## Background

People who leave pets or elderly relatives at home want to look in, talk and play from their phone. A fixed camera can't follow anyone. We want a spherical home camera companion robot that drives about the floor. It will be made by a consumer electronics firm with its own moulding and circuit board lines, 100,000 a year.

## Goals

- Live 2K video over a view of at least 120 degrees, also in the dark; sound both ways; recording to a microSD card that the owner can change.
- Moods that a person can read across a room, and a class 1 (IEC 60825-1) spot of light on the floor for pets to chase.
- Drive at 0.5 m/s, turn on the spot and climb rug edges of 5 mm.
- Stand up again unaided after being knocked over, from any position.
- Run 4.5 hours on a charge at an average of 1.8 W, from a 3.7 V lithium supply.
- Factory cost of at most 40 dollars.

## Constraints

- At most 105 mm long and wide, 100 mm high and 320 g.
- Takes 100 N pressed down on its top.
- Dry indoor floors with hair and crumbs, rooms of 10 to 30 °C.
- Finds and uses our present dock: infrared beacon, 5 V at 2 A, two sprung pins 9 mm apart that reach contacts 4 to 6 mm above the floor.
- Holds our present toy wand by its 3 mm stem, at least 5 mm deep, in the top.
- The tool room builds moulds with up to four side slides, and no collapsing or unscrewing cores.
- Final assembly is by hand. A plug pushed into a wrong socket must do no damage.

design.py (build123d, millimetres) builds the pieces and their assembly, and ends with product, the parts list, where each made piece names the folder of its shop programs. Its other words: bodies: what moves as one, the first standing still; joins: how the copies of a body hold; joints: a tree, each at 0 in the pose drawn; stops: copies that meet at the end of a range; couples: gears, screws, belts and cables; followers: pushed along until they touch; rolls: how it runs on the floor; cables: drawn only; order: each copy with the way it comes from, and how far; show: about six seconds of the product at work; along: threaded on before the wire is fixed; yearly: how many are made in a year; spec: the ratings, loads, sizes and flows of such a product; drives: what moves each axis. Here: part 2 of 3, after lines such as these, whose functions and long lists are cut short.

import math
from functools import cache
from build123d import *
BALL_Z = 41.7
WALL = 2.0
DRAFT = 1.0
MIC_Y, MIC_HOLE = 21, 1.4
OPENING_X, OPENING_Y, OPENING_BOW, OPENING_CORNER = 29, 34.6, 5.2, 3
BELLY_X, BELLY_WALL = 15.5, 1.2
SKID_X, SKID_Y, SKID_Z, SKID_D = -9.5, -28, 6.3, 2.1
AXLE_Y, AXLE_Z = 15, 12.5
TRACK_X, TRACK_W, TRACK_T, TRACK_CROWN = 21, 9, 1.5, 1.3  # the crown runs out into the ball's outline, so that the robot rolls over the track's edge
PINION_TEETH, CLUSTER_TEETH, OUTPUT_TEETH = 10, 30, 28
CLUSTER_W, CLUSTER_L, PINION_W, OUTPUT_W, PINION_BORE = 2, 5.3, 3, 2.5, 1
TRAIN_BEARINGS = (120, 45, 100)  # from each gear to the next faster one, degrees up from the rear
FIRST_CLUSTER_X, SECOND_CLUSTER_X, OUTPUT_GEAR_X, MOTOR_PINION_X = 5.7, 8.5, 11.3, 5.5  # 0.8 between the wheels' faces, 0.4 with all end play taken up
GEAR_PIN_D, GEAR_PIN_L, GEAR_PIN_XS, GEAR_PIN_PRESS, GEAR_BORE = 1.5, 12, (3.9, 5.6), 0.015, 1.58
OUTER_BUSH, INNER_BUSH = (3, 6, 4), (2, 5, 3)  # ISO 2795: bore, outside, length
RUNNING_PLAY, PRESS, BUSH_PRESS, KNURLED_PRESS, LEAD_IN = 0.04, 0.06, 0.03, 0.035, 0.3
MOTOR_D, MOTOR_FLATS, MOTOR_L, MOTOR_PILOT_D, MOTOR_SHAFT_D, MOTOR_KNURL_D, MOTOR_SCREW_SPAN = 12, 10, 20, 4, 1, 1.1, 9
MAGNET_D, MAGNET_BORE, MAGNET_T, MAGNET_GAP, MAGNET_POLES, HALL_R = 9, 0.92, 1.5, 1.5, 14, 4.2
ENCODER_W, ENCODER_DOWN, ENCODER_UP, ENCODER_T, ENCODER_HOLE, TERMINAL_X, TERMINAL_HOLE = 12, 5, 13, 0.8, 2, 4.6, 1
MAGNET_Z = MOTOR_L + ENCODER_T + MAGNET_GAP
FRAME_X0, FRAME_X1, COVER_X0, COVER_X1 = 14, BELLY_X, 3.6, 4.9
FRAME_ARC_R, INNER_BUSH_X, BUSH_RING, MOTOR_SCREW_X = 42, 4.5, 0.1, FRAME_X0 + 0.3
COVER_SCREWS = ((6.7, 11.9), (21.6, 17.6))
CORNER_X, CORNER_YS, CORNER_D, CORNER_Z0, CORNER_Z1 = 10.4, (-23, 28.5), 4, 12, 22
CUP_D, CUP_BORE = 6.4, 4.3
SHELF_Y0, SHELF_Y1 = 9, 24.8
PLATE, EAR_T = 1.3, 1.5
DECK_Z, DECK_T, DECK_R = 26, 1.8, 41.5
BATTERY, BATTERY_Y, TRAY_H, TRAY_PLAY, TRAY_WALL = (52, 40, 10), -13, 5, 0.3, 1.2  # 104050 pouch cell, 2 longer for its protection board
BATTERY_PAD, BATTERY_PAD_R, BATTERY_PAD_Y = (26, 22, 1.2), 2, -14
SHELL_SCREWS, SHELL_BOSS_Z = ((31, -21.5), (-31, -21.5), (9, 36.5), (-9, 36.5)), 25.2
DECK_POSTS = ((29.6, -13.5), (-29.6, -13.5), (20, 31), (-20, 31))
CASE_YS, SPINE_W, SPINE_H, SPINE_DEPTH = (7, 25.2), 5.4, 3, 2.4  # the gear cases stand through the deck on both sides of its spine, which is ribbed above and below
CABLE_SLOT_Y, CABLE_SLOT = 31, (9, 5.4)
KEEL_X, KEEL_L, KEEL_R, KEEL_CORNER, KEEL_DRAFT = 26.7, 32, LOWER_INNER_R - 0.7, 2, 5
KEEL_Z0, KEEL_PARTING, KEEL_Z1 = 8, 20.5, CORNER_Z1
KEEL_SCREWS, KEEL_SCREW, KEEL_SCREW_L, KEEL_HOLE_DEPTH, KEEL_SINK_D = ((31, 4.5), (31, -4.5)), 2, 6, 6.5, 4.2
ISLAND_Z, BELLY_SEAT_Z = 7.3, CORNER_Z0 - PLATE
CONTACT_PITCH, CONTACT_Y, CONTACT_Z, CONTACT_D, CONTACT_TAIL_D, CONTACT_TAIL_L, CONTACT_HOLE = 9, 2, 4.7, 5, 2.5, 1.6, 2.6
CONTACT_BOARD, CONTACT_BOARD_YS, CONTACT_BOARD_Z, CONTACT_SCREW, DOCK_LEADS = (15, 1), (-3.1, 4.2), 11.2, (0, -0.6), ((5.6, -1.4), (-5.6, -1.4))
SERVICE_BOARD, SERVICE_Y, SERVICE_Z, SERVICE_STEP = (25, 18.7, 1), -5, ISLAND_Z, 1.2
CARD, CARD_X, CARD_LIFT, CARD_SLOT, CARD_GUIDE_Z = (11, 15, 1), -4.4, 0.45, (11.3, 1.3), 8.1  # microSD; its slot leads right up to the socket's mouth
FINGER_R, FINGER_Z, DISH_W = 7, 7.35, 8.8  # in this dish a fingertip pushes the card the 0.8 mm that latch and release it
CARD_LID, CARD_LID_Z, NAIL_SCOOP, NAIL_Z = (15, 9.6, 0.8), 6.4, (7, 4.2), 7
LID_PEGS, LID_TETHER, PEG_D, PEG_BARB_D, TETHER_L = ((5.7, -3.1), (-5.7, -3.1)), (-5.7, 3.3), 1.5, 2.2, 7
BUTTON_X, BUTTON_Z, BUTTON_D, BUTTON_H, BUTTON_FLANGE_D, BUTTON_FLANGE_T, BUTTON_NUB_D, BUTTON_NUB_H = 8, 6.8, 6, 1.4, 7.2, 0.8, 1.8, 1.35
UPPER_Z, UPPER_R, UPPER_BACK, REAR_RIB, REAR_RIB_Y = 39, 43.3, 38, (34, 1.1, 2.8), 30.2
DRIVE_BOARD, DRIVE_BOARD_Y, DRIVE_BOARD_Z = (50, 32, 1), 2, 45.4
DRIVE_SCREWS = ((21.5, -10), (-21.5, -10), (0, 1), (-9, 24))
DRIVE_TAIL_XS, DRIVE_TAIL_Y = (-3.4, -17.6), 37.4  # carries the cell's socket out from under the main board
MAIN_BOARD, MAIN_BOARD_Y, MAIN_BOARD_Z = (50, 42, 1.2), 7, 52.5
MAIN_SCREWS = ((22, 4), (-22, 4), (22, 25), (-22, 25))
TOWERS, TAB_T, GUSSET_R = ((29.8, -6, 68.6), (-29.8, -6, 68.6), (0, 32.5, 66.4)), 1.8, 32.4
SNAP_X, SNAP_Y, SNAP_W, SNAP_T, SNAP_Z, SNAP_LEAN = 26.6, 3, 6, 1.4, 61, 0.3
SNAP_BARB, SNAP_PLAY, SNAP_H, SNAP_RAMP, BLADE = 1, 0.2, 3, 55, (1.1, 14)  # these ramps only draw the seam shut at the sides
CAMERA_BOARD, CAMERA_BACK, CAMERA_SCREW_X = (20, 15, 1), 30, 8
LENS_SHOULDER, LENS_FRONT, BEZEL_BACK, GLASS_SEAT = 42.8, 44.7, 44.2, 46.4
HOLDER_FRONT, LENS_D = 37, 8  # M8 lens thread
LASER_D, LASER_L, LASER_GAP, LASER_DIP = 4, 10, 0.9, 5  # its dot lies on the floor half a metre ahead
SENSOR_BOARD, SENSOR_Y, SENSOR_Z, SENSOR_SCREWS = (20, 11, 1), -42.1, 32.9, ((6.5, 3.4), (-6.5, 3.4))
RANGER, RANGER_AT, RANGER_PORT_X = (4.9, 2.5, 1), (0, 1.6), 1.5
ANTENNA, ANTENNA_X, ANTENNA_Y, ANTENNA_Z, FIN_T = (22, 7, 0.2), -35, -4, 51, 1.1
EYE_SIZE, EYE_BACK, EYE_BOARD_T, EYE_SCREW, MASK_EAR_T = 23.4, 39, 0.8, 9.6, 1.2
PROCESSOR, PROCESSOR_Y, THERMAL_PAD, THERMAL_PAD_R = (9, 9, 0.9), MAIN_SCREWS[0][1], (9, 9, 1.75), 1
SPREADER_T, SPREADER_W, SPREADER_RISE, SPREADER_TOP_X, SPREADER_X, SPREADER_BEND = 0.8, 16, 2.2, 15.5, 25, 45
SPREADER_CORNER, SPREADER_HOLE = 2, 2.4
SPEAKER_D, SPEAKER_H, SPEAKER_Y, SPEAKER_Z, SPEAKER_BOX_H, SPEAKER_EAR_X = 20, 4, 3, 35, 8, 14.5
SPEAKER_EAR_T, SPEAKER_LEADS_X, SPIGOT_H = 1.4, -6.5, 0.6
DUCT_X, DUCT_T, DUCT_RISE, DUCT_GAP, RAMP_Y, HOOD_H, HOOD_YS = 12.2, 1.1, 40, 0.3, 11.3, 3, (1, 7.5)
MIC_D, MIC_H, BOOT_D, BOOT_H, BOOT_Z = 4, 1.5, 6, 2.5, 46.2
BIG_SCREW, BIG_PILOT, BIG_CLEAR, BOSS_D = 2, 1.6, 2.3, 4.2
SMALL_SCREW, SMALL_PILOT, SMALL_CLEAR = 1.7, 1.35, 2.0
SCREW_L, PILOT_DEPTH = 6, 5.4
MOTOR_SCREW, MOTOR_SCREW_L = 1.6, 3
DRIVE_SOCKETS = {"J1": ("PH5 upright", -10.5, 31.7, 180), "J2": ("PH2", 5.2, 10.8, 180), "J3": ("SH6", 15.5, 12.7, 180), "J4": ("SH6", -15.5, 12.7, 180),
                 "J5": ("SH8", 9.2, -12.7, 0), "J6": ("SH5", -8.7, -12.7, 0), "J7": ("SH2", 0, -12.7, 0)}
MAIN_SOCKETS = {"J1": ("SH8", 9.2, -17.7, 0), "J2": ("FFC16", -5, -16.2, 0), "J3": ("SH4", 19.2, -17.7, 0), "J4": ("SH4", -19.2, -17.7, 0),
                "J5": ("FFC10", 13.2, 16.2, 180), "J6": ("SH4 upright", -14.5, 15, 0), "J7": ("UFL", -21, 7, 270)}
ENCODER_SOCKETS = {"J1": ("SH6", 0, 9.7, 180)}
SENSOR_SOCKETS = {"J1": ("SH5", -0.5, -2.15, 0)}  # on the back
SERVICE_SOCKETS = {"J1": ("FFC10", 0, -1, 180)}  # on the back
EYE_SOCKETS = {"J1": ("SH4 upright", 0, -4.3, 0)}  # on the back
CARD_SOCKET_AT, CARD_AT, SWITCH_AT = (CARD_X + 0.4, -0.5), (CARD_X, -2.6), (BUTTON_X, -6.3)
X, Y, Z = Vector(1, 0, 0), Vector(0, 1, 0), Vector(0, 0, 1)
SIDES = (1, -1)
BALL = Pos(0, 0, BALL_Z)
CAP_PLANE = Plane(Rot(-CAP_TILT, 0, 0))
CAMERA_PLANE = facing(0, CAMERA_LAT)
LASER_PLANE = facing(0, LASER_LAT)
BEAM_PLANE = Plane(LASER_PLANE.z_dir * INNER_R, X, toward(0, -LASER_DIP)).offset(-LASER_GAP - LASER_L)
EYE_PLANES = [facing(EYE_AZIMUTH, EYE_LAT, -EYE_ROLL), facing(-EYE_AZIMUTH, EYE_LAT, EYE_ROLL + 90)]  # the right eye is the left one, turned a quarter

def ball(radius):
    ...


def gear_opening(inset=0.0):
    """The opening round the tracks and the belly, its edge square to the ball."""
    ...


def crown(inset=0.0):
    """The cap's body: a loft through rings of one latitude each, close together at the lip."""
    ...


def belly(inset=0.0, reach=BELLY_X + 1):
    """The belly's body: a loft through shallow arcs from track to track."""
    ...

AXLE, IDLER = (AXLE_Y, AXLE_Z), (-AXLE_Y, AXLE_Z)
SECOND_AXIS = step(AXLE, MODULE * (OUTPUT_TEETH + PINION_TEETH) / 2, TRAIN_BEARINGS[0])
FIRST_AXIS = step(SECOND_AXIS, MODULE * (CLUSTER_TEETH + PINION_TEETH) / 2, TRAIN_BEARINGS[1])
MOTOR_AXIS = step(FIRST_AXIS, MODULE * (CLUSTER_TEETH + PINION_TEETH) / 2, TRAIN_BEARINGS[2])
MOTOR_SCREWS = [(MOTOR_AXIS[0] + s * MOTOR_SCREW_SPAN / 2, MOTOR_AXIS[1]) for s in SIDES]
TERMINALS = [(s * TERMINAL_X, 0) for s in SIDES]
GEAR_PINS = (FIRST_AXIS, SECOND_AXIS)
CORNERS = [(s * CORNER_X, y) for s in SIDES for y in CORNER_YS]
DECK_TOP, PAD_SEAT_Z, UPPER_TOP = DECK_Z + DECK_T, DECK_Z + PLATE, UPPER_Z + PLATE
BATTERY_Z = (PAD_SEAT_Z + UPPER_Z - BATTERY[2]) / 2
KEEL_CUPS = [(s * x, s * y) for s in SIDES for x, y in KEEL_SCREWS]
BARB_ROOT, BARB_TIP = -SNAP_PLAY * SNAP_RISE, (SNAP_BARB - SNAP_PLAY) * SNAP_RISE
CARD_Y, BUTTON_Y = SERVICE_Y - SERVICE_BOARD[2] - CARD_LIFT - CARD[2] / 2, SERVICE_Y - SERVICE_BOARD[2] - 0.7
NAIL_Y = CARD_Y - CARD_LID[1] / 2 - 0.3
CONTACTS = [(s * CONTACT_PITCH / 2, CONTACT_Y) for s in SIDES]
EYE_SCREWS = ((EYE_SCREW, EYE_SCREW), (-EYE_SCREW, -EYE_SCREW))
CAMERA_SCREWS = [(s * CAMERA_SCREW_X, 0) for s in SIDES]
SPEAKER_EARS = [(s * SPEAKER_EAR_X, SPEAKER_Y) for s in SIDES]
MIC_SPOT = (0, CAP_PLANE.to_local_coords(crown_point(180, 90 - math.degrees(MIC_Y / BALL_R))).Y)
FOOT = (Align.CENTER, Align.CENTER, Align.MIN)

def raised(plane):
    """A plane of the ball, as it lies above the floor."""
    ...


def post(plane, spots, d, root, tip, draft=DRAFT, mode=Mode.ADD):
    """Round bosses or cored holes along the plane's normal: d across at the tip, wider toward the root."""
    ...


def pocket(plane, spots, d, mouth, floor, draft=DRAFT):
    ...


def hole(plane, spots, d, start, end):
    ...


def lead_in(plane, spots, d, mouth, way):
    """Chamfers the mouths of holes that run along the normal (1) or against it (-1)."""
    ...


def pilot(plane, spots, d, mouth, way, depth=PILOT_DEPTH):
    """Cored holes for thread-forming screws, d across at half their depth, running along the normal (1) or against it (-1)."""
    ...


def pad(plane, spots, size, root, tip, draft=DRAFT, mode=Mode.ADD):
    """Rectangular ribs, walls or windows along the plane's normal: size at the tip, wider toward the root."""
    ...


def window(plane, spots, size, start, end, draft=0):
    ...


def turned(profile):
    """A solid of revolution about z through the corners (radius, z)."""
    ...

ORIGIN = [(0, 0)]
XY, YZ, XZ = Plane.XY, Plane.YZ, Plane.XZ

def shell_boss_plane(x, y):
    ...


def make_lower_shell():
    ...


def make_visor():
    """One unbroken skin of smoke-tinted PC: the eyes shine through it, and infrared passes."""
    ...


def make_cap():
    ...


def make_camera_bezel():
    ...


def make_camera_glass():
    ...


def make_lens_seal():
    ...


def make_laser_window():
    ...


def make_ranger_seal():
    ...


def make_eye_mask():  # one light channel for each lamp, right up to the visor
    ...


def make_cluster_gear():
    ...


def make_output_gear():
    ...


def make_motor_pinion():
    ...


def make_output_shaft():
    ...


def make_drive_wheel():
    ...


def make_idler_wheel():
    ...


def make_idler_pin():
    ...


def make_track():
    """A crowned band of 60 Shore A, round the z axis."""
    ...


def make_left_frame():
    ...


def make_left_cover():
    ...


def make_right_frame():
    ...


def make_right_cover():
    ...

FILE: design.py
# ---- Chassis, belly and upper frame, built where they lie
def make_chassis():
    with BuildPart() as chassis:
        post(XY, ORIGIN, 2 * DECK_R, DECK_Z, DECK_TOP, 0)
        pad(XY, [(0, BATTERY_Y)], [size + 2 * (TRAY_PLAY + TRAY_WALL) for size in BATTERY[:2]], DECK_TOP, DECK_TOP + TRAY_H)
        window(XY, [(0, BATTERY_Y)], [size + 2 * TRAY_PLAY for size in BATTERY[:2]], DECK_TOP + TRAY_H, DECK_TOP, DRAFT)
        window(XY, [(0, BATTERY_PAD_Y)], [size + 0.6 for size in BATTERY_PAD[:2]], DECK_TOP, PAD_SEAT_Z)  # room for the foam, and for the cell to swell
        post(XY, ORIGIN, 2 * DECK_R - 0.3, DECK_Z, UPPER_Z, mode=Mode.INTERSECT)
        for s in SIDES:  # ways for the gear cases and the motors
            window(XY, [(s * (SPINE_W / 2 + FRAME_X1 + 0.5) / 2, sum(CASE_YS) / 2)], (FRAME_X1 + 0.5 - SPINE_W / 2, CASE_YS[1] - CASE_YS[0]), DECK_Z, UPPER_Z)
            window(XY, [(s * (FRAME_X1 + 15), (SHELF_Y0 + SHELF_Y1) / 2)], (30, SHELF_Y1 - SHELF_Y0 + 0.4), DECK_Z, UPPER_Z)
        window(XY, [(0, BATTERY_Y + BATTERY[1] / 2 + 1)], (10, 2), DECK_TOP, UPPER_Z)
        pad(XY, [(s * (SPINE_W / 2 - 0.7), sum(CASE_YS) / 2 + 1.4) for s in SIDES], (1.2, CASE_YS[1] - CASE_YS[0] + 2), DECK_TOP, DECK_TOP + SPINE_H)
        pad(XY, [(s * (SPINE_W / 2 - 0.7), sum(CASE_YS) / 2 - 3.5) for s in SIDES], (1.2, CASE_YS[1] - CASE_YS[0] + 11), DECK_Z, DECK_Z - SPINE_DEPTH)
        window(XY, [(0, CABLE_SLOT_Y)], CABLE_SLOT, DECK_Z, DECK_TOP)
        post(XY, DECK_POSTS, BOSS_D, DECK_TOP, UPPER_Z)
        pilot(XY, DECK_POSTS, BIG_PILOT, UPPER_Z, -1)
        pocket(XY, DECK_POSTS, 2, DECK_Z, UPPER_Z - PILOT_DEPTH - PLATE)
        post(XY, CORNERS + KEEL_CUPS, CUP_D, DECK_Z, CORNER_Z1)
        post(XY, KEEL_CUPS, KEEL_SINK_D - 1.1, KEEL_Z1, KEEL_Z1 - 0.5, 45)  # cones that locate the keel weights
        pocket(XY, CORNERS + KEEL_CUPS, CUP_BORE, DECK_TOP, CORNER_Z1 + PLATE)
        hole(XY, CORNERS + KEEL_CUPS, BIG_CLEAR, CORNER_Z1 - 1, DECK_Z)
        for x, y in SHELL_SCREWS:  # leaning seats for the lower shell's bosses
            seat = raised(shell_boss_plane(x, y))
            with BuildPart(mode=Mode.PRIVATE) as ear:
                post(XY, [(x, y)], CUP_D + 0.4, DECK_Z - 3, DECK_TOP, 0)
                window(seat, ORIGIN, (12, 12), 0, -5)
            with BuildPart(mode=Mode.PRIVATE) as recess:
                post(XY, [(x, y - 0.5)], CUP_BORE + 0.5, DECK_Z - 3, DECK_TOP + 1, 0)
                window(seat, ORIGIN, (12, 12), EAR_T, -5)
            add(ear.part)
            add(recess.part, mode=Mode.SUBTRACT)
            hole(XY, [(x, y - 0.2)], BIG_CLEAR + 0.3, DECK_Z - 3, DECK_TOP)
    return chassis.part


def finger_dish(more=0.0):
    return Pos(CARD_X, CARD_Y, FINGER_Z - FINGER_R) * ball(FINGER_R + more)


def make_belly_cover():
    pegs = [(CARD_X + x, CARD_Y + y) for x, y in (*LID_PEGS, LID_TETHER)]
    with BuildPart() as fittings:
        post(XY, CORNERS, CUP_D, 3, CORNER_Z0)
        pad(XY, [(0, CARD_Y)], (2 * FRAME_X0 - 1, CARD_LID[1] + 2.4), 3, ISLAND_Z, 0)
        pad(XY, [(CARD_X, CARD_Y - 2)], (DISH_W, CARD_LID[1] + 3.2), 3, CARD_GUIDE_Z, 0)
        pad(XY, [(CARD_X, CARD_Y - 0.5)], (CARD_SLOT[0] + 2, CARD_SLOT[1] + 1), 3, CARD_GUIDE_Z, 0)
        post(XY, CONTACTS, CONTACT_D + 2, 3, ISLAND_Z, 0)
        post(XY, [CONTACT_SCREW], BOSS_D, 3, CONTACT_BOARD_Z)
        slot_y = SERVICE_Y - SERVICE_BOARD[2] / 2
        pad(XY, [(s * (SERVICE_BOARD[0] / 2 + 0.3), slot_y) for s in SIDES], (1.7, 3.2), 3, SERVICE_Z + 9, 0.5)
        window(XY, [(s * (SERVICE_BOARD[0] / 2 - 0.95), slot_y) for s in SIDES], (2, SERVICE_BOARD[2] + 0.1), SERVICE_Z + 9, SERVICE_Z, 0.5)
        add(belly(BELLY_WALL / 2), mode=Mode.INTERSECT)
    with BuildPart() as skid:  # under the chin
        add(Pos(SKID_X, SKID_Y, SKID_Z) * turned([(0, 0), *[(share * SKID_D / 2, height) for height, share in ((0, 0.3), (1.3, 0.88), (2.4, 1), (4, 1.05))], (0, 4)]))
        add(belly(BELLY_WALL / 2), mode=Mode.SUBTRACT)
    with BuildPart() as cover:
        add(belly())
        add(belly(BELLY_WALL), mode=Mode.SUBTRACT)
        add(fittings.part)
        add(skid.part)
        pad(XY, ORIGIN, (2 * BELLY_X, 4 * OPENING_Y), 0, DECK_Z, 0, Mode.INTERSECT)
        add(gear_opening(0.2).moved(BALL), mode=Mode.INTERSECT)
        pocket(XY, CORNERS, CUP_BORE, 3, BELLY_SEAT_Z)
        hole(XY, CORNERS, BIG_CLEAR, BELLY_SEAT_Z, CORNER_Z0)
        hole(XY, CONTACTS, CONTACT_D + 0.2, 3, ISLAND_Z)
        pilot(XY, [CONTACT_SCREW], BIG_PILOT, CONTACT_BOARD_Z, -1)
        hole(XY, [(BUTTON_X, BUTTON_Y)], BUTTON_D + 0.4, 3, ISLAND_Z)
        hole(XY, [(BUTTON_X, BUTTON_Y)], BUTTON_FLANGE_D + 0.4, BUTTON_Z, ISLAND_Z)
        window(XY, [(CARD_X, CARD_Y)], [size + 0.2 for size in CARD_LID[:2]], 3, CARD_LID_Z)
        window(XY, [(CARD_X, NAIL_Y)], NAIL_SCOOP, 3, NAIL_Z)
        add(finger_dish(), mode=Mode.SUBTRACT)
        window(XY, [(CARD_X, CARD_Y)], CARD_SLOT, 3, CARD_GUIDE_Z)
        window(XY, [(CARD_X, CARD_Y)], CARD_SLOT, CARD_LID_Z, CARD_LID_Z + LEAD_IN, 45)
        hole(XY, pegs, PEG_D + 0.1, 3, ISLAND_Z)
    return cover.part


def make_charging_contact():  # soldered into the contact board before this goes into the belly cover
    with BuildPart() as stud:
        add(turned(contact_profile()))
    return stud.part


def contact_profile():
    body, tail, face = CONTACT_D / 2, CONTACT_TAIL_D / 2, CONTACT_Z - CONTACT_BOARD_Z
    return [(0, face), (body - 0.4, face), (body, face + 0.4), (body, 0), (tail, 0), (tail, CONTACT_TAIL_L - 0.4), (tail - 0.3, CONTACT_TAIL_L), (0, CONTACT_TAIL_L)]


def make_power_button():
    with BuildPart() as button:
        post(XY, ORIGIN, BUTTON_D, 0, -BUTTON_H)
        post(XY, ORIGIN, BUTTON_FLANGE_D, 0, BUTTON_FLANGE_T, 0)
        post(XY, ORIGIN, BUTTON_NUB_D, 0, BUTTON_NUB_H, 0)
    return button.part


def make_card_cover():
    """A soft flap. Two pegs snap behind the belly's wall; it hangs on the third, long one when a nail has lifted it."""
    with BuildPart() as cover:
        with BuildSketch():
            RectangleRounded(*CARD_LID[:2], 0.6)
        extrude(amount=-CARD_LID[2])
        for spots, length in ((LID_PEGS, ISLAND_Z - CARD_LID_Z), ([LID_TETHER], TETHER_L)):
            with Locations(*spots):
                add(turned([(0, 0), (PEG_D / 2, 0), (PEG_D / 2, length), (PEG_BARB_D / 2, length + 0.1), (PEG_BARB_D / 2, length + 0.3), (PEG_D / 2 - 0.2, length + 1.1), (0, length + 1.1)]))
    return cover.part


def make_keel_weight(drilled=True):
    """A slice of the ball, drafted both ways from its parting and built where it lies on the left side."""
    rim = math.sqrt(KEEL_R**2 - (BALL_Z - KEEL_PARTING) ** 2) - 0.5
    with BuildPart() as weight:
        for z in (KEEL_Z0, KEEL_PARTING, KEEL_Z1):
            inset = abs(z - KEEL_PARTING) * math.tan(math.radians(KEEL_DRAFT))
            with BuildSketch(XY.offset(z)) as outline:
                Circle(rim - inset)
                with Locations((KEEL_X + KEEL_L / 2, 0)):
                    Rectangle(KEEL_L - 2 * inset, KEEL_L - 2 * inset, mode=Mode.INTERSECT)
                fillet(outline.vertices(), KEEL_CORNER)
        loft(ruled=True)
        add(BALL * ball(KEEL_R), mode=Mode.INTERSECT)
        if drilled:
            hole(XY, KEEL_SCREWS, KEEL_SCREW, KEEL_Z1, KEEL_Z1 - KEEL_HOLE_DEPTH)
            pocket(XY, KEEL_SCREWS, KEEL_SINK_D - 2.4, KEEL_Z1, KEEL_Z1 - 1.2, 45)
    return weight.part


def face_seats():
    """For the camera, the sensor board and each eye: its board's back plane above the floor, and its screws there."""
    return [(raised(CAMERA_PLANE.offset(CAMERA_BACK)), CAMERA_SCREWS), (Plane(SENSOR_AT), SENSOR_SCREWS), *((raised(eye.offset(EYE_BACK)), EYE_SCREWS) for eye in EYE_PLANES)]


def face_post_plane(seat, screw):
    """Level, at the screw's height, with x toward the board."""
    return Plane(seat.from_local_coords((*screw, 0)), Vector(seat.z_dir.X, seat.z_dir.Y, 0), Z)


def make_upper_frame(drilled=True):
    with BuildPart() as frame:
        post(XY, ORIGIN, 2 * UPPER_R, UPPER_Z, UPPER_TOP, 0)
        window(XY, [(s * (FRAME_X1 + MOTOR_L + 9), MOTOR_AXIS[0] + 1.5) for s in SIDES], (20, ENCODER_W + 5), UPPER_Z, UPPER_TOP)
        window(XY, [(0, UPPER_BACK + 5)], (2 * UPPER_R, 10), UPPER_Z, UPPER_TOP)
        window(XY, [(3, 23.5)], (13, 9), UPPER_Z, UPPER_TOP)
        window(XY, [(12.4, 38)], (8, 13), UPPER_Z, UPPER_TOP)
        window(XY, [(0, SENSOR_Y - 5)], (2 * UPPER_R, 10), UPPER_Z, UPPER_TOP)
        window(XY, [(-6.9, -35)], (6.4, 4.4), UPPER_Z, UPPER_TOP)  # for the sensor board's lead
        pad(XY, [(ANTENNA_X, ANTENNA_Y)], (FIN_T, ANTENNA[0] + 1), UPPER_TOP, ANTENNA_Z + ANTENNA[1] + 0.5, 0.5)  # the antenna's fin
        post(XY, DECK_POSTS, BOSS_D + 2.4, UPPER_Z, UPPER_Z - 1.2)
        pocket(XY, DECK_POSTS, BOSS_D + 0.2, UPPER_Z - 1.2, UPPER_Z, 5)
        hole(XY, DECK_POSTS, BIG_CLEAR, UPPER_Z, UPPER_TOP)
        post(XY, DRIVE_SCREWS, BOSS_D, UPPER_TOP, DRIVE_BOARD_Z)
        pilot(XY, DRIVE_SCREWS, BIG_PILOT, DRIVE_BOARD_Z, -1)  # blind, since the cell lies under them
        post(XY, MAIN_SCREWS, BOSS_D, UPPER_TOP, MAIN_BOARD_Z)
        pilot(XY, MAIN_SCREWS, BIG_PILOT, MAIN_BOARD_Z, -1)
        pocket(XY, MAIN_SCREWS, 2, UPPER_Z, MAIN_BOARD_Z - PILOT_DEPTH - PLATE)
        pad(XY, [(0, REAR_RIB_Y)], REAR_RIB[:2], UPPER_TOP, UPPER_TOP + REAR_RIB[2])  # carries the rear tower's load out to the screws
        for x, y, _ in TOWERS[:2]:  # webs that tie the snap hooks to the side towers
            hook = Vector(math.copysign(SNAP_X + 1, x), SNAP_Y - SNAP_W / 2 + 1) - Vector(x, y)
            pad(Plane((x, y, 0), hook, Z), [(hook.length / 2, 0)], (hook.length, 1), UPPER_TOP, SNAP_Z - 1, 0.5)
        for x, y, z in TOWERS:
            post(XY, [(x, y)], BOSS_D + 0.2, UPPER_TOP, z, 1.5)
            pocket(XY, [(x, y)], 2.2, UPPER_Z, z - PILOT_DEPTH - PLATE, 1.5)
            pilot(XY, [(x, y)], BIG_PILOT, z, -1)
        for s in SIDES:  # snap hooks for the cap, each over a window for the mould
            window(XY, [(s * (SNAP_X - 0.7), SNAP_Y)], (2, SNAP_W + 1), UPPER_Z, UPPER_TOP)
            foot, barb = UPPER_TOP - SNAP_Z, ((0.3, SNAP_H), (-SNAP_BARB, BARB_TIP + 0.3), (-SNAP_BARB, BARB_TIP), (0, BARB_ROOT))
            with BuildPart(mode=Mode.PRIVATE) as hook:
                with BuildSketch(XZ.offset(-SNAP_Y)):
                    Polygon(*[(s * (SNAP_X + x), SNAP_Z + z) for x, z in ((SNAP_LEAN, foot), (SNAP_T + 0.7, foot), (SNAP_T, SNAP_H), *barb)][::s], align=None)
                extrude(amount=SNAP_W, both=True)
                pad(XY, [(s * SNAP_X, SNAP_Y)], (8, SNAP_W), UPPER_TOP, SNAP_Z + SNAP_H, mode=Mode.INTERSECT)
            add(hook.part)
        for seat, screws in face_seats():  # posts whose faces carry the camera, the sensor board and the eye boards
            for screw in screws:
                level = face_post_plane(seat, screw)
                with BuildPart(mode=Mode.PRIVATE) as column:
                    pad(level, [(-1.7, 0)], (5.2, 3.8), UPPER_TOP - level.origin.Z, 2)
                    window(seat, [screw], (12, 12), 0, 6)
                add(column.part)
                if level.origin.Z > UPPER_TOP + 8:
                    window(level, [(-1.7, 0)], (2.8, 1.5), UPPER_Z - level.origin.Z, -3.6, DRAFT)
            if drilled:
                hole(seat, screws, SMALL_PILOT, 0, -6)
        laser = raised(BEAM_PLANE)
        for distance in (2, 6):  # cradle of the laser
            spot = laser.from_local_coords((0, 0, distance))
            pad(XY, [(0, spot.Y)], (LASER_D + 1.4, 1.2), UPPER_TOP, spot.Z - 1.1)
        hole(laser, ORIGIN, LASER_D + 0.06, 0, LASER_L)
    return frame.part


def make_battery_pad():
    with BuildPart() as foam:
        with BuildSketch():
            RectangleRounded(*BATTERY_PAD[:2], BATTERY_PAD_R)
        extrude(amount=BATTERY_PAD[2])
    return foam.part


# ---- In the cap
def duct_plan(inset=0.0):
    """The sound duct from above, grown up to the cap: round over the speaker, straight toward the holes."""
    with BuildPart(mode=Mode.PRIVATE) as plan:
        with BuildSketch(XY.offset(-SPEAKER_EAR_T)):
            with Locations((0, SPEAKER_D)):
                SlotCenterToCenter(2 * SPEAKER_D, 2 * (DUCT_X - inset), rotation=90)
        extrude(amount=25, taper=DRAFT)
    return plan.part


def under_ramp(y, z, wall_y=40, inset=0.0):
    """All that lies under a level z that rises from y on, and stands upright from wall_y on."""
    y, z, wall_y = y + inset * math.tan(math.radians(DUCT_RISE / 2)), z - inset, wall_y + inset
    top = z + (wall_y - y) * math.tan(math.radians(DUCT_RISE))
    with BuildPart(mode=Mode.PRIVATE) as room:
        with BuildSketch(YZ):
            Polygon((-40, -30), (60, -30), (60, 40), (wall_y + (40 - top) * math.tan(math.radians(DRAFT)), 40), (wall_y, top), (y, z), (-40, z), align=None)
        extrude(amount=40, both=True)
    return room.part


def under_cap(gap):
    """The room inside the cap, seen from the speaker."""
    return crown(WALL + gap).moved(SPEAKER_AT.inverse() * BALL)

def make_speaker_box():
    with BuildPart() as floor:  # of the duct
        add(duct_plan())
        add(under_ramp(RAMP_Y, 0), mode=Mode.INTERSECT)
        add(under_ramp(RAMP_Y, 0, inset=SPEAKER_EAR_T), mode=Mode.SUBTRACT)
        add(under_cap(DUCT_GAP), mode=Mode.INTERSECT)
    with BuildPart() as box:
        post(XY, ORIGIN, SPEAKER_D + 2.2, 0, -SPEAKER_BOX_H)
        with BuildSketch():
            SlotCenterToCenter(2 * SPEAKER_EAR_X, 5)
        extrude(amount=-SPEAKER_EAR_T)
        add(floor.part)
        post(XY, ORIGIN, 2 * (DUCT_X - DUCT_T) - 0.3, 0, SPIGOT_H)  # centres the hood
        pocket(XY, ORIGIN, SPEAKER_D - 1, 0, 1.2 - SPEAKER_BOX_H, 2)
        hole(XY, ORIGIN, SPEAKER_D + 0.1, SPIGOT_H, -1.5)
        lead_in(XY, ORIGIN, SPEAKER_D + 0.1, SPIGOT_H, -1)
        hole(XY, [(s * SPEAKER_EAR_X, 0) for s in SIDES], BIG_CLEAR, 0, -SPEAKER_EAR_T)
        hole(XY, [(SPEAKER_LEADS_X, 0)], 1.6, -3, -SPEAKER_BOX_H)  # a drop of glue, not drawn, seals and holds the leads here
    return box.part


def make_speaker_hood():
    """Leads the sound to the holes under the lip, and keeps it from the microphone."""
    with BuildPart() as duct:
        add(duct_plan(DUCT_T))
        add(under_ramp(HOOD_YS[0], HOOD_H, HOOD_YS[1], DUCT_T), mode=Mode.INTERSECT)
    with BuildPart() as hood:
        add(duct_plan())
        add(under_ramp(HOOD_YS[0], HOOD_H, HOOD_YS[1]), mode=Mode.INTERSECT)
        add(under_ramp(RAMP_Y, 0), mode=Mode.SUBTRACT)
        add(duct.part, mode=Mode.SUBTRACT)
        add(under_cap(DUCT_GAP), mode=Mode.INTERSECT)
    return hood.part


def make_microphone_boot():
    with BuildPart() as boot:
        Cylinder(BOOT_D / 2 + 0.15, BOOT_H, align=FOOT)
        hole(XY, ORIGIN, MIC_D - 0.25, 0, MIC_H)
        hole(XY, ORIGIN, MIC_HOLE, 0, BOOT_H)
    return boot.part


SPREADER_RUN = (SPREADER_RISE - 3 * SPREADER_T * (1 - math.cos(math.radians(SPREADER_BEND)))) / math.sin(math.radians(SPREADER_BEND))


def make_heat_spreader():
    """A hat section that bridges the processor; its bends have a radius of one thickness."""
    with BuildPart() as spreader:
        with BuildSketch(XZ):
            with BuildLine() as line:
                top = Line((0, SPREADER_RISE + SPREADER_T / 2), (SPREADER_TOP_X, SPREADER_RISE + SPREADER_T / 2))
                shoulder = JernArc(top @ 1, top % 1, 1.5 * SPREADER_T, -SPREADER_BEND)
                slope = Line(shoulder @ 1, shoulder @ 1 + (shoulder % 1) * SPREADER_RUN)
                heel = JernArc(slope @ 1, slope % 1, 1.5 * SPREADER_T, SPREADER_BEND)
                Line(heel @ 1, (SPREADER_X, SPREADER_T / 2))
            trace(line.line, SPREADER_T)
        extrude(amount=SPREADER_W / 2, both=True)
        fillet(spreader.edges().filter_by(Axis.Z).group_by(Axis.X)[-1], SPREADER_CORNER)
        hole(XY, [(MAIN_SCREWS[0][0], 0)], SPREADER_HOLE, 0, SPREADER_T)
        mirror(about=YZ)
    return spreader.part


def make_thermal_pad():
    with BuildPart() as sheet:
        with BuildSketch():
            RectangleRounded(*THERMAL_PAD[:2], THERMAL_PAD_R)
        extrude(amount=THERMAL_PAD[2])
    return sheet.part


# ---- Circuit boards. Each has its outline's corners (x, y, radius) and its holes (x, y, d).
def corners_of(width, y0, y1, radius):
    return [(width / 2, y0, radius), (width / 2, y1, radius), (-width / 2, y1, radius), (-width / 2, y0, radius)]


def drive_outline():
    x, y, notch = DRIVE_BOARD[0] / 2, DRIVE_BOARD[1] / 2, MAIN_SCREWS[0][1] - DRIVE_BOARD_Y
    half = [(x, -y, 1), (x, notch - 3.2, 1), (x - 6.2, notch - 3.2, 2), (x - 6.2, notch + 3.2, 2), (x, notch + 3.2, 1), (x, y, 1)]
    tail = [(DRIVE_TAIL_XS[0], y, 1), *[(u, DRIVE_TAIL_Y - DRIVE_BOARD_Y, 1) for u in DRIVE_TAIL_XS], (DRIVE_TAIL_XS[1], y, 1)]
    return half + tail + [(-u, v, r) for u, v, r in reversed(half)]


def service_outline():
    """Its lower edge steps up over the card's dish and over the power key."""
    x, y, dish, key = SERVICE_BOARD[0] / 2, SERVICE_BOARD[1] / 2, DISH_W / 2 + 0.2, BUTTON_X - BUTTON_FLANGE_D / 2 - 0.5
    low, high = -y, SERVICE_STEP - y
    edge = [(-x, low), (CARD_X - dish, low), (CARD_X - dish, high), (CARD_X + dish, high), (CARD_X + dish, low), (key, low), (key, high), (x, high)]
    return [(u, v, 0.5) for u, v in (*edge, (x, y), (-x, y))]


def sensor_outline():
    """Its lower corners are cut back from the lower shell's rim."""
    x, y, cut = SENSOR_BOARD[0] / 2, SENSOR_BOARD[1] / 2, 3.5
    half = [(x - cut, -y, 1), (x, cut - y, 1), (x, y, 1)]
    return half + [(-u, v, r) for u, v, r in reversed(half)]


BOARDS = {
    "drive": (drive_outline(), [(x, y - DRIVE_BOARD_Y, 2.2) for x, y in DRIVE_SCREWS], DRIVE_BOARD[2]),
    "main": (corners_of(MAIN_BOARD[0], -MAIN_BOARD[1] / 2, MAIN_BOARD[1] / 2, 2), [(x, y - MAIN_BOARD_Y, 2.2) for x, y in MAIN_SCREWS], MAIN_BOARD[2]),
    "eye": (corners_of(EYE_SIZE, -EYE_SIZE / 2, EYE_SIZE / 2, 2), [(x, y, 1.8) for x, y in EYE_SCREWS], EYE_BOARD_T),
    "encoder": (corners_of(ENCODER_W, -ENCODER_DOWN, ENCODER_UP, 1), [(0, 0, ENCODER_HOLE)], ENCODER_T),
    "sensor": (sensor_outline(), [(x, y, 1.8) for x, y in SENSOR_SCREWS], SENSOR_BOARD[2]),
    "service": (service_outline(), [], SERVICE_BOARD[2]),
    "contact": (corners_of(CONTACT_BOARD[0], *CONTACT_BOARD_YS, 1), [(*CONTACT_SCREW, 2.2)], CONTACT_BOARD[1]),
}


def rounded_outline(corners):
    with BuildSketch(mode=Mode.PRIVATE) as outline:
        Polygon(*[corner[:2] for corner in corners], align=None)
        for x, y, r in corners:
            fillet(outline.vertices().sort_by_distance((x, y, 0))[0], r)
    return outline.sketch


def bare_board(name, more_holes=()):
    corners, holes, thickness = BOARDS[name]
    with BuildPart() as board:
        extrude(rounded_outline(corners), thickness, dir=Z)
        for x, y, d in (*holes, *more_holes):
            hole(XY, [(x, y)], d, 0, thickness)
    return board.part


def make_drive_board():
    return bare_board("drive")


def make_main_board():
    return bare_board("main")


def make_eye_board():
    return bare_board("eye")


def make_encoder_board():
    return bare_board("encoder", [(x, y, TERMINAL_HOLE) for x, y in TERMINALS])


def make_sensor_board():
    return bare_board("sensor")


def make_service_board():
    return bare_board("service")


def make_contact_board():
    return bare_board("contact", [*[(x, y, CONTACT_HOLE) for x, y in CONTACTS], *[(x, y, TERMINAL_HOLE) for x, y in DOCK_LEADS]])


# ---- Bought parts
def make_screw(d, length, pointed=True):
    """A pan head screw with a cross recess; a pointed one forms its own thread."""
    head, high = (0.95 * d, 0.83 * d) if pointed else (d, 0.81 * d)
    tip = [(0.1 * d, -length), (d / 2, 0.8 * d - length)] if pointed else [(0.38 * d, -length), (d / 2, 0.12 * d - length)]
    with BuildPart() as screw:
        add(turned([(0, -length), *tip, (d / 2, 0), (head, 0), (head, 0.55 * high), (0.66 * head, high), (0, high)]))
        for size in ((d, 0.22 * d), (0.22 * d, d)):
            window(XY, ORIGIN, size, 0.45 * high, high)
    return screw.part


def make_motor():
    with BuildPart() as motor:
        post(XY, ORIGIN, MOTOR_D, 0, MOTOR_L, 0)
        pad(XY, ORIGIN, (MOTOR_D + 1, MOTOR_FLATS), 0, MOTOR_L, 0, Mode.INTERSECT)
        post(XY, ORIGIN, MOTOR_PILOT_D, 0, -1, 0)
        post(XY, TERMINALS, TERMINAL_HOLE - 0.1, MOTOR_L, MOTOR_L + ENCODER_T + 0.7, 0)
        hole(XY, ORIGIN, 7.2, 2, MOTOR_L - 1.5)
        hole(XY, ORIGIN, MOTOR_SHAFT_D + 0.04, -1, MOTOR_L)
        hole(XY, [(s * MOTOR_SCREW_SPAN / 2, 0) for s in SIDES], MOTOR_SCREW, 0, 2.4)
    return motor.part


def make_motor_rotor():
    with BuildPart() as rotor:
        post(XY, ORIGIN, MOTOR_SHAFT_D, MOTOR_PINION_X - FRAME_X1, MAGNET_Z + MAGNET_T, 0)
        post(XY, ORIGIN, MOTOR_KNURL_D, MOTOR_PINION_X - FRAME_X1, MOTOR_PINION_X - FRAME_X1 + PINION_W, 0)  # the knurl, drawn plain over its crests
        post(XY, ORIGIN, 6.8, 2.2, MOTOR_L - 4.5, 0)
        post(XY, ORIGIN, 2.6, MOTOR_L - 4.5, MOTOR_L - 1.7, 0)
    return rotor.part


def make_ring(bore, outside, length):
    with BuildPart() as ring:
        Cylinder(outside / 2, length, align=FOOT)
        hole(XY, ORIGIN, bore, 0, length)
        chamfer(ring.edges().filter_by(GeomType.CIRCLE).group_by(SortBy.RADIUS)[-1], 0.3)
    return ring.part


def make_gear_pin():
    with BuildPart() as pin:
        Cylinder(GEAR_PIN_D / 2, GEAR_PIN_L, align=FOOT)
        chamfer(pin.edges().filter_by(GeomType.CIRCLE), 0.15)
    return pin.part


def make_battery():
    with BuildPart() as cell:
        Box(*BATTERY, align=FOOT)
        fillet(cell.edges().filter_by(Axis.X), 2)
        chamfer(cell.faces().filter_by(Axis.X).edges(), 0.6)
    return cell.part


def make_camera():
    """Sensor board, lens holder and filter switch, measured from the ball's centre."""
    face = CAMERA_BACK + CAMERA_BOARD[2]
    with BuildPart() as camera:
        pad(XY, ORIGIN, CAMERA_BOARD[:2], CAMERA_BACK, face, 0)
        pad(XY, ORIGIN, (11, 11), face, face + 3.5, 0)
        pad(XY, [(0, 6.2)], (8, 2.4), face, face + 3, 0)
        post(XY, ORIGIN, LENS_D + 2, face, HOLDER_FRONT, 0)
        pad(XY, [(0, -2)], (10, 4), CAMERA_BACK, CAMERA_BACK - 1.5, 0)
        hole(XY, ORIGIN, LENS_D, face + 1.5, HOLDER_FRONT)
        hole(XY, CAMERA_SCREWS, SMALL_CLEAR, CAMERA_BACK, face)
    return camera.part


def make_lens_barrel():
    with BuildPart() as barrel:
        add(turned([(0, HOLDER_FRONT - 3.5), (LENS_D / 2, HOLDER_FRONT - 3.5), (LENS_D / 2, LENS_SHOULDER - 3), (5.5, LENS_SHOULDER - 2), (5.5, LENS_SHOULDER), (3.5, LENS_SHOULDER),
                    (3.5, LENS_FRONT), (2.8, LENS_FRONT), (2.8, LENS_FRONT - 1), (0, LENS_FRONT - 1)]))
    return barrel.part


def make_front_lens():
    with BuildPart() as lens:
        post(XY, ORIGIN, 5.6, LENS_FRONT - 1, LENS_FRONT + 1, 0)
        add(Pos(0, 0, LENS_FRONT - 6.4) * ball(7).rotate(Axis.X, -90), mode=Mode.INTERSECT)
    return lens.part


def make_laser():
    with BuildPart() as laser:
        post(XY, ORIGIN, LASER_D, 0, LASER_L, 0)
        hole(XY, ORIGIN, 2.2, LASER_L - 0.6, LASER_L)
    return laser.part


def make_speaker():
    with BuildPart() as speaker:
        r = SPEAKER_D / 2
        add(turned([(0, -SPEAKER_H), (5, -SPEAKER_H), (5, -2.6), (r - 1.5, -1.5), (r, -1.5), (r, 0), (r - 1.2, 0), (4, -0.9), (2.5, -0.4), (0, -0.2)]))
    return speaker.part


def make_microphone():
    with BuildPart() as capsule:
        Cylinder(MIC_D / 2, MIC_H, align=FOOT)
    return capsule.part


def make_slab(size):
    with BuildPart() as slab:
        Box(*size, align=FOOT)
    return slab.part


# Width, back, front and height of a socket, then width, reach and height of the plug in it
SOCKET_SIZES = {**{f"SH{n}": (n + 2, 1.7, -2.6, 2.9, n + 1, -4.6, 2.4) for n in (2, 4, 5, 6, 8)}, "PH2": (7.9, 3.2, -4.4, 5.5, 5.8, -6.6, 4.5),
                **{f"FFC{n}": (n / 2 + 3.1, 1.2, -4.4, 2, n / 2 + 0.5, -6, 0.3) for n in (10, 16)}, "UFL": (2.6, 1.3, -1.3, 1.2, 2, -3.5, 1.2)}
# Of an upright socket: the y of its middle, its plan and height, then its plug's
UPRIGHT_SIZES = {"SH4 upright": (0.45, (6, 2.9), 4.2, (5, 2.3), 6.3), "PH5 upright": (-0.55, (11.9, 4.5), 6, (11.8, 4.4), 8)}


def make_socket(kind):
    """A socket with its keyed plug seated, standing on the board."""
    with BuildPart() as socket:
        if kind in UPRIGHT_SIZES:
            y, plan, height, plug_plan, top = UPRIGHT_SIZES[kind]
            pad(XY, [(0, y)], plan, 0, height, 0)
            pad(XY, [(0, y)], plug_plan, height, top, 0)
        else:
            width, back, front, height, plug_width, reach, plug_height = SOCKET_SIZES[kind]
            pad(XY, [(0, (back + front) / 2)], (width, back - front), 0, height, 0)
            pad(XZ, [(0, height / 2)], (plug_width, plug_height), -front, -reach, 0)
    return socket.part


def make_card_socket():  # takes a microSD card, 15 x 11 x 1
    with BuildPart() as socket:
        Box(13.8, 16, 1.7, align=FOOT)
        window(XY, [[card - middle for card, middle in zip(CARD_AT, CARD_SOCKET_AT)]], (CARD[0] + 0.1, CARD[1]), CARD_LIFT, CARD_LIFT + CARD[2])
    return socket.part


def make_switch():
    with BuildPart() as switch:
        Box(3.5, 2.9, 1.4, align=FOOT)
        window(XY, [(0, -1)], (1.8, 1.6), 0.15, 1.25)
    return switch.part


def make_switch_plunger():
    with BuildPart() as plunger:
        pad(XY, [(0, -1.25)], (1.7, 1.7), 0.2, 1.2, 0)
    return plunger.part


# ---- Where things lie
def on_side(side, x, centre, turn=None):
    """On an axis across the robot, with z pointing out of that side; turn is seen from the left."""
    spin = 0 if turn is None else turn if side > 0 else 180 - turn
    return Location(Plane((side * x, *centre), Y * side, X * side)) * Rot(0, 0, spin)


def meshed(turn, teeth, bearing, next_teeth):
    """The turn at which the next gear's gap meets this gear's tooth."""
    return bearing + 180 - (0.5 - (bearing - turn) * teeth / 360) * 360 / next_teeth


SECOND_TURN = meshed(0, OUTPUT_TEETH, TRAIN_BEARINGS[0], PINION_TEETH)
FIRST_TURN = meshed(SECOND_TURN, CLUSTER_TEETH, TRAIN_BEARINGS[1], PINION_TEETH)
PINION_TURN = meshed(FIRST_TURN, CLUSTER_TEETH, TRAIN_BEARINGS[2], PINION_TEETH)
DOWN = Rot(0, 180, 0)
CAP = BALL * Location(CAP_PLANE)
CAMERA, LASER, BEAM = (BALL * Location(plane) for plane in (CAMERA_PLANE, LASER_PLANE, BEAM_PLANE))
EYES = [BALL * Location(eye) for eye in EYE_PLANES]
DRIVE_AT, MAIN_AT = Pos(0, DRIVE_BOARD_Y, DRIVE_BOARD_Z), Pos(0, MAIN_BOARD_Y, MAIN_BOARD_Z)
MAIN_TOP = MAIN_BOARD_Z + MAIN_BOARD[2]
SENSOR_AT = Pos(0, SENSOR_Y, SENSOR_Z + SENSOR_BOARD[1] / 2) * Location(XZ)
SERVICE_AT = Pos(0, SERVICE_Y, SERVICE_Z + SERVICE_BOARD[1] / 2) * Location(XZ)
SERVICE_FACE = SERVICE_AT * Pos(0, 0, SERVICE_BOARD[2])
ENCODERS_AT = [on_side(s, FRAME_X1 + MOTOR_L, MOTOR_AXIS) for s in SIDES]
EYE_BOARDS_AT = [eye * Pos(0, 0, EYE_BACK) for eye in EYES]
SPEAKER_AT = CAP * Pos(0, SPEAKER_Y, SPEAKER_Z)
MIC_AT = CAP * Pos(*MIC_SPOT, BOOT_Z)
RANGER_PLACE = SENSOR_AT * Pos(*RANGER_AT, SENSOR_BOARD[2])
ANTENNA_AT = Pos(ANTENNA_X - FIN_T / 2, ANTENNA_Y, ANTENNA_Z + ANTENNA[1] + 0.5) * Rot(0, 0.5, 0) * Location(Plane((0, 0, -ANTENNA[1] / 2 - 0.5), -Y, -X))

# Each board's face that carries sockets
SOCKET_FACES = {"Drive board-1": (DRIVE_AT * Pos(0, 0, DRIVE_BOARD[2]), DRIVE_SOCKETS), "Main board-1": (MAIN_AT * Pos(0, 0, MAIN_BOARD[2]), MAIN_SOCKETS),
                "Sensor board-1": (SENSOR_AT * DOWN, SENSOR_SOCKETS), "Service board-1": (SERVICE_AT * DOWN, SERVICE_SOCKETS),
                **{f"Encoder board-{k}": (at * Pos(0, 0, ENCODER_T), ENCODER_SOCKETS) for k, at in enumerate(ENCODERS_AT, 1)},
                **{f"Eye board-{k}": (at * DOWN, EYE_SOCKETS) for k, at in enumerate(EYE_BOARDS_AT, 1)}}
SOCKETS = {(board, ref): (kind, face * Pos(x, y) * Rot(0, 0, turn)) for board, (face, sockets) in SOCKET_FACES.items() for ref, (kind, x, y, turn) in sockets.items()}


def sockets_of(kind):
    socket = make_socket(kind)
    return [place * socket for other, place in SOCKETS.values() if other == kind]


if __name__ == "__main__":
    cluster, output_gear, pinion, shaft, gear_pin = make_cluster_gear(), make_output_gear(), make_motor_pinion(), make_output_shaft(), make_gear_pin()
    drive_wheel, idler_wheel, idler_pin, track = make_drive_wheel(), make_idler_wheel(), make_idler_pin(), make_track()
    motor, rotor, encoder, magnet = make_motor(), make_motor_rotor(), make_encoder_board(), make_ring(MAGNET_BORE, MAGNET_D, MAGNET_T)
    outer_bush, inner_bush, keel, contact = make_ring(*OUTER_BUSH), make_ring(*INNER_BUSH), make_keel_weight(), make_charging_contact()
    eye_board, eye_mask, battery_pad = make_eye_board(), make_eye_mask(), make_battery_pad()
    screw, small_screw = make_screw(BIG_SCREW, SCREW_L), make_screw(SMALL_SCREW, SCREW_L)
    motor_screw, keel_screw = make_screw(MOTOR_SCREW, MOTOR_SCREW_L, pointed=False), make_screw(KEEL_SCREW, KEEL_SCREW_L, pointed=False)
    assembly = Compound(children=[
        BALL * make_lower_shell(),  # Lower shell-1
        BALL * make_visor(),  # Visor-1
        BALL * make_cap(),  # Cap-1
        make_belly_cover(),  # Belly cover-1
        make_chassis(),  # Chassis-1
        make_upper_frame(),  # Upper frame-1
        make_left_frame(),  # Left side frame-1
        make_right_frame(),  # Right side frame-1
        make_left_cover(),  # Left gear cover-1
        make_right_cover(),  # Right gear cover-1
        *[on_side(s, FRAME_X1, MOTOR_AXIS) * motor for s in SIDES],  # Motor
        *[on_side(s, FRAME_X1, MOTOR_AXIS) * rotor for s in SIDES],  # Motor rotor
        *[on_side(s, MOTOR_PINION_X, MOTOR_AXIS, PINION_TURN) * pinion for s in SIDES],  # Motor pinion
        *[at * encoder for at in ENCODERS_AT],  # Encoder board
        *[on_side(s, FRAME_X1 + MAGNET_Z, MOTOR_AXIS) * magnet for s in SIDES],  # Encoder magnet
        *[on_side(s, *place) * cluster for s in SIDES for place in ((FIRST_CLUSTER_X, FIRST_AXIS, FIRST_TURN), (SECOND_CLUSTER_X, SECOND_AXIS, SECOND_TURN))],  # Cluster gear
        *[on_side(s, x, axis) * gear_pin for s in SIDES for x, axis in zip(GEAR_PIN_XS, GEAR_PINS)],  # Gear pin
        *[on_side(s, OUTPUT_GEAR_X, AXLE, 0) * output_gear for s in SIDES],  # Output gear
        *[on_side(s, 0, AXLE, 0) * shaft for s in SIDES],  # Output shaft
        *[on_side(s, FRAME_X0, AXLE) * outer_bush for s in SIDES],  # Outer bush
        *[on_side(s, INNER_BUSH_X, AXLE) * inner_bush for s in SIDES],  # Inner bush
        *[on_side(s, 0, AXLE, 0) * drive_wheel for s in SIDES],  # Drive wheel
        *[on_side(s, 0, IDLER) * idler_wheel for s in SIDES],  # Idler wheel
        *[on_side(s, 0, IDLER) * idler_pin for s in SIDES],  # Idler pin
        *[on_side(s, TRACK_X, (0, AXLE_Z)) * track for s in SIDES],  # Track
        *[Rot(0, 0, turn) * keel for turn in (0, 180)],  # Keel weight
        Pos(0, BATTERY_Y, BATTERY_Z) * make_battery(),  # Battery-1
        *[Pos(0, BATTERY_PAD_Y, z) * battery_pad for z in (UPPER_Z - BATTERY_PAD[2], PAD_SEAT_Z)],  # Battery pad
        Pos(0, 0, CONTACT_BOARD_Z) * make_contact_board(),  # Contact board-1
        *[Pos(x, y, CONTACT_BOARD_Z) * contact for x, y in CONTACTS],  # Charging contact
        Pos(BUTTON_X, BUTTON_Y, BUTTON_Z) * make_power_button(),  # Power button-1
        Pos(CARD_X, CARD_Y, CARD_LID_Z) * make_card_cover(),  # Card cover-1
        SERVICE_AT * make_service_board(),  # Service board-1
        SERVICE_FACE * Pos(*CARD_SOCKET_AT) * make_card_socket(),  # Card socket-1
        SERVICE_FACE * Pos(*CARD_AT, CARD_LIFT) * make_slab(CARD),  # Memory card-1
        SERVICE_FACE * Pos(*SWITCH_AT) * make_switch(),  # Power switch-1
        SERVICE_FACE * Pos(*SWITCH_AT) * make_switch_plunger(),  # Switch plunger-1
        SENSOR_AT * make_sensor_board(),  # Sensor board-1
        RANGER_PLACE * make_slab(RANGER),  # Ranger-1
        RANGER_PLACE * Pos(0, 0, RANGER[2]) * make_ranger_seal(),  # Ranger seal-1
        DRIVE_AT * make_drive_board(),  # Drive board-1
        MAIN_AT * make_main_board(),  # Main board-1
        Pos(0, PROCESSOR_Y, MAIN_TOP) * make_slab(PROCESSOR),  # Video processor-1
        Pos(0, PROCESSOR_Y, MAIN_TOP + PROCESSOR[2]) * make_thermal_pad(),  # Thermal pad-1
        Pos(0, PROCESSOR_Y, MAIN_TOP) * make_heat_spreader(),  # Heat spreader-1
        CAMERA * make_camera(),  # Camera-1
        CAMERA * make_lens_barrel(),  # Lens barrel-1
        CAMERA * make_front_lens(),  # Front lens-1
        CAMERA * Pos(0, 0, LENS_SHOULDER) * make_lens_seal(),  # Lens seal-1
        CAMERA * make_camera_bezel(),  # Camera bezel-1
        CAMERA * make_camera_glass(),  # Camera glass-1
        BEAM * make_laser(),  # Laser-1
        LASER * make_laser_window(),  # Laser window-1
        *[at * eye_board for at in EYE_BOARDS_AT],  # Eye board
        *[eye * eye_mask for eye in EYES],  # Eye mask
        SPEAKER_AT * make_speaker_box(),  # Speaker box-1
        SPEAKER_AT * make_speaker(),  # Speaker-1
        SPEAKER_AT * make_speaker_hood(),  # Speaker hood-1
        MIC_AT * make_microphone_boot(),  # Microphone boot-1
        MIC_AT * make_microphone(),  # Microphone-1
        ANTENNA_AT * make_slab(ANTENNA),  # Antenna-1
        *sockets_of("PH2"),  # Dock connector
        *sockets_of("PH5 upright"),  # Battery connector
        *sockets_of("SH2"),  # Two way connector
        *sockets_of("SH4"),  # Four way connector
        *sockets_of("SH4 upright"),  # Upright connector
        *sockets_of("SH5"),  # Five way connector
        *sockets_of("SH6"),  # Six way connector
        *sockets_of("SH8"),  # Eight way connector
        *sockets_of("FFC10"),  # Card flex connector
        *sockets_of("FFC16"),  # Camera flex connector
        *sockets_of("UFL"),  # Antenna connector
        *[on_side(s, MOTOR_SCREW_X, spot) * DOWN * motor_screw for s in SIDES for spot in MOTOR_SCREWS],  # Motor screw
        *[on_side(s, COVER_X0, spot) * DOWN * small_screw for s in SIDES for spot in COVER_SCREWS],  # Gear cover screw
        *[Pos(x, y, CORNER_Z1 + PLATE) * screw for x, y in CORNERS],  # Side frame screw
        *[Pos(x, y, BELLY_SEAT_Z) * DOWN * screw for x, y in CORNERS],  # Belly screw
        *[Pos(x, y, KEEL_Z1 + PLATE) * keel_screw for x, y in KEEL_CUPS],  # Keel screw
        Pos(*CONTACT_SCREW, CONTACT_BOARD_Z + CONTACT_BOARD[1]) * screw,  # Contact board screw-1
        *[BALL * Location(shell_boss_plane(x, y)) * Pos(0, 0, EAR_T) * screw for x, y in SHELL_SCREWS],  # Shell screw
        *[Pos(x, y, UPPER_TOP) * screw for x, y in DECK_POSTS],  # Upper frame screw
        *[Pos(x, y, DRIVE_BOARD_Z + DRIVE_BOARD[2]) * screw for x, y in DRIVE_SCREWS],  # Drive board screw
        *[Pos(x, y, MAIN_TOP + SPREADER_T * (y == PROCESSOR_Y)) * screw for x, y in MAIN_SCREWS],  # Main board screw
        *[CAMERA * Pos(x, y, CAMERA_BACK + CAMERA_BOARD[2]) * small_screw for x, y in CAMERA_SCREWS],  # Camera screw
        *[SENSOR_AT * Pos(x, y, SENSOR_BOARD[2]) * small_screw for x, y in SENSOR_SCREWS],  # Sensor screw
        *[at * Pos(x, y, EYE_BOARD_T + MASK_EAR_T) * small_screw for at in EYE_BOARDS_AT for x, y in EYE_SCREWS],  # Eye screw
        *[Pos(x, y, z + TAB_T) * screw for x, y, z in TOWERS],  # Visor screw
        *[CAP * Pos(x, y, SPEAKER_Z - SPEAKER_EAR_T) * DOWN * screw for x, y in SPEAKER_EARS],  # Speaker screw
    ])


# ---- The product
WHITE, BLACK = "#e9eaea plastic", "#0b0b0c plastic"
MADE = {
    "Lower shell": ("PC-ABS", WHITE), "Visor": ("PC", BLACK), "Cap": ("PC-ABS", WHITE), "Belly cover": ("ABS", WHITE), "Chassis": ("PA6-GF30", "dark grey plastic"),
    "Upper frame": ("PC-ABS", "#26282b plastic"), "Left side frame": ("PA6-GF30", WHITE), "Right side frame": ("PA6-GF30", WHITE), "Left gear cover": ("PA6-GF30", WHITE),
    "Right gear cover": ("PA6-GF30", WHITE), "Motor pinion": ("brass C360", "brass"), "Cluster gear": ("acetal (POM)", "#f0e8d0 plastic"), "Output gear": ("PA6", "#d8cba4 plastic"),
    "Output shaft": ("stainless steel 303", "stainless steel"), "Drive wheel": ("acetal (POM)", "#18181a plastic"), "Idler wheel": ("acetal (POM)", "#18181a plastic"),
    "Idler pin": ("stainless steel 304", "stainless steel"), "Track": ("silicone", "black rubber"), "Keel weight": ("mild steel S235", "zinc steel"),
    "Battery pad": ("foam", "dark grey foam"), "Charging contact": ("brass C260", "gold"), "Power button": ("ABS", "light grey plastic"), "Card cover": ("TPE", WHITE), "Thermal pad": ("rubber", "#7fa6c9 rubber"),
    "Heat spreader": ("aluminium 5052-H32", "aluminium"), "Lens seal": ("foam", "black foam"), "Camera bezel": ("PC", "#202a29 plastic"), "Laser window": ("PC", "clear"),
    "Eye mask": ("ABS", BLACK), "Ranger seal": ("foam", "black foam"), "Speaker box": ("ABS", BLACK), "Speaker hood": ("ABS", BLACK), "Microphone boot": ("silicone", "black rubber"),
    **{f"{name} board": ("FR4", "green") for name in ("Drive", "Main", "Eye", "Encoder", "Sensor", "Service", "Contact")},
}
SOCKET_NAMES = {"PH2": "Dock connector", "PH5 upright": "Battery connector", "SH2": "Two way connector", "SH4": "Four way connector", "SH4 upright": "Upright connector",
                "SH5": "Five way connector", "SH6": "Six way connector", "SH8": "Eight way connector", "FFC10": "Card flex connector", "FFC16": "Camera flex connector", "UFL": "Antenna connector"}
N30 = "N30 brushed DC motor 3.7 V 13000 rpm, 5 mN m and 1.85 A at stall, double shaft, knurled at the front"

CAMERA_UNIT = "camera module 3 MP 2304 x 1296, 137 degree M8 lens, infrared-cut switch"
TACT = "side push tactile switch 3.5 x 2.9, 1.6 N"
BOUGHT = {
    "Motor": (N30, "steel", "steel", 6.2), "Motor rotor": (N30, "copper", "steel", 2.8), "Encoder magnet": ("rubber-bonded ferrite encoder ring 9 x 1.5, 14 poles", "dark grey", "ferrite", 0.35),
    "Outer bush": ("sintered bronze bush ISO 2795 3 x 6 x 4", "bronze", "sintered bronze", 0.55), "Inner bush": ("sintered bronze bush ISO 2795 2 x 5 x 3", "bronze", "sintered bronze", 0.3),
    "Battery": ("lithium polymer cell 104050, 3.7 V 2450 mAh, with protection board and thermistor", "aluminium", "lithium polymer", 47),
    "Card socket": ("microSD push-push socket", "stainless steel", "stainless steel", 0.5), "Memory card": ("microSD card 32 GB", "black plastic", "plastic", 0.3),
    "Power switch": (TACT, "stainless steel", "plastic", 0.04), "Switch plunger": (TACT, "black plastic", "plastic", 0.01),
    "Video processor": ("video processor with 128 MB memory, QFN 9 x 9, 0.7 W", "black plastic", "plastic", 0.2),
    "Ranger": ("time-of-flight ranger VL53L4CD", "black plastic", "plastic", 0.03),
    "Camera": (CAMERA_UNIT, "black plastic", "plastic", 2.2), "Lens barrel": (CAMERA_UNIT, "#2c2c30 plastic", "plastic", 1.3), "Front lens": (CAMERA_UNIT, "#1d7f86 plastic", "glass", 0.1),
    "Camera glass": ("coated cover glass 14.4 x 0.5", "clear", "glass", 0.2), "Laser": ("class 1 red laser module 4 x 10, 3 V 20 mA", "#173c46 paint", "brass", 0.7),
    "Speaker": ("speaker 20 mm 8 ohm 1 W", "steel", "steel", 2.4), "Microphone": ("electret microphone 4 x 1.5", "aluminium", "aluminium", 0.1),
    "Antenna": ("flexible Wi-Fi antenna 2.4 and 5 GHz, self-adhesive", "#8a5a1c plastic", "plastic", 0.1),
    **{name: (f"JST {kind[:2]} socket with keyed plug, {kind[2]} way", "#eee6cf plastic", "PA6", 0.5 if kind[0] == "P" else 0.15) for kind, name in SOCKET_NAMES.items() if kind[1] == "H"},
    **{SOCKET_NAMES[f"FFC{n}"]: (f"latching flat cable socket, 0.5 pitch, {n} way", "#c9b48a plastic", "PA6", 0.15) for n in (10, 16)},
    "Antenna connector": ("U.FL coaxial socket with plug", "gold", "brass", 0.05),
}
STANDARD = {"Gear pin": f"ISO2338 {GEAR_PIN_D}x{GEAR_PIN_L}", "Motor screw": f"ISO7045 M{MOTOR_SCREW}x{MOTOR_SCREW_L}", "Keel screw": f"ISO7045 M{KEEL_SCREW}x{KEEL_SCREW_L}",
            **{f"{name} screw": f"TAPPING {SMALL_SCREW}x{SCREW_L}" for name in ("Gear cover", "Camera", "Sensor", "Eye")},
            **{f"{name} screw": f"TAPPING {BIG_SCREW}x{SCREW_L}" for name in ("Side frame", "Belly", "Contact board", "Shell", "Upper frame", "Drive board", "Main board", "Visor", "Speaker")}}
pieces = {name: {"folder": name.lower().replace(" ", "_"), "material": material, "finish": finish} for name, (material, finish) in MADE.items()}
pieces |= {name: dict(zip(("bought", "finish", "material", "grams"), facts)) for name, facts in BOUGHT.items()}
pieces |= {name: {"bought": size} for name, size in STANDARD.items()}
pieces["Motor"]["threads"] = [{"male": False, "d": MOTOR_SCREW, "pitch": 0.35, "from": [s * MOTOR_SCREW_SPAN / 2, 0, 0], "to": [s * MOTOR_SCREW_SPAN / 2, 0, 2.4]} for s in SIDES]


def copies(name, *numbers):
    return [f"{name}-{n}" for n in numbers]
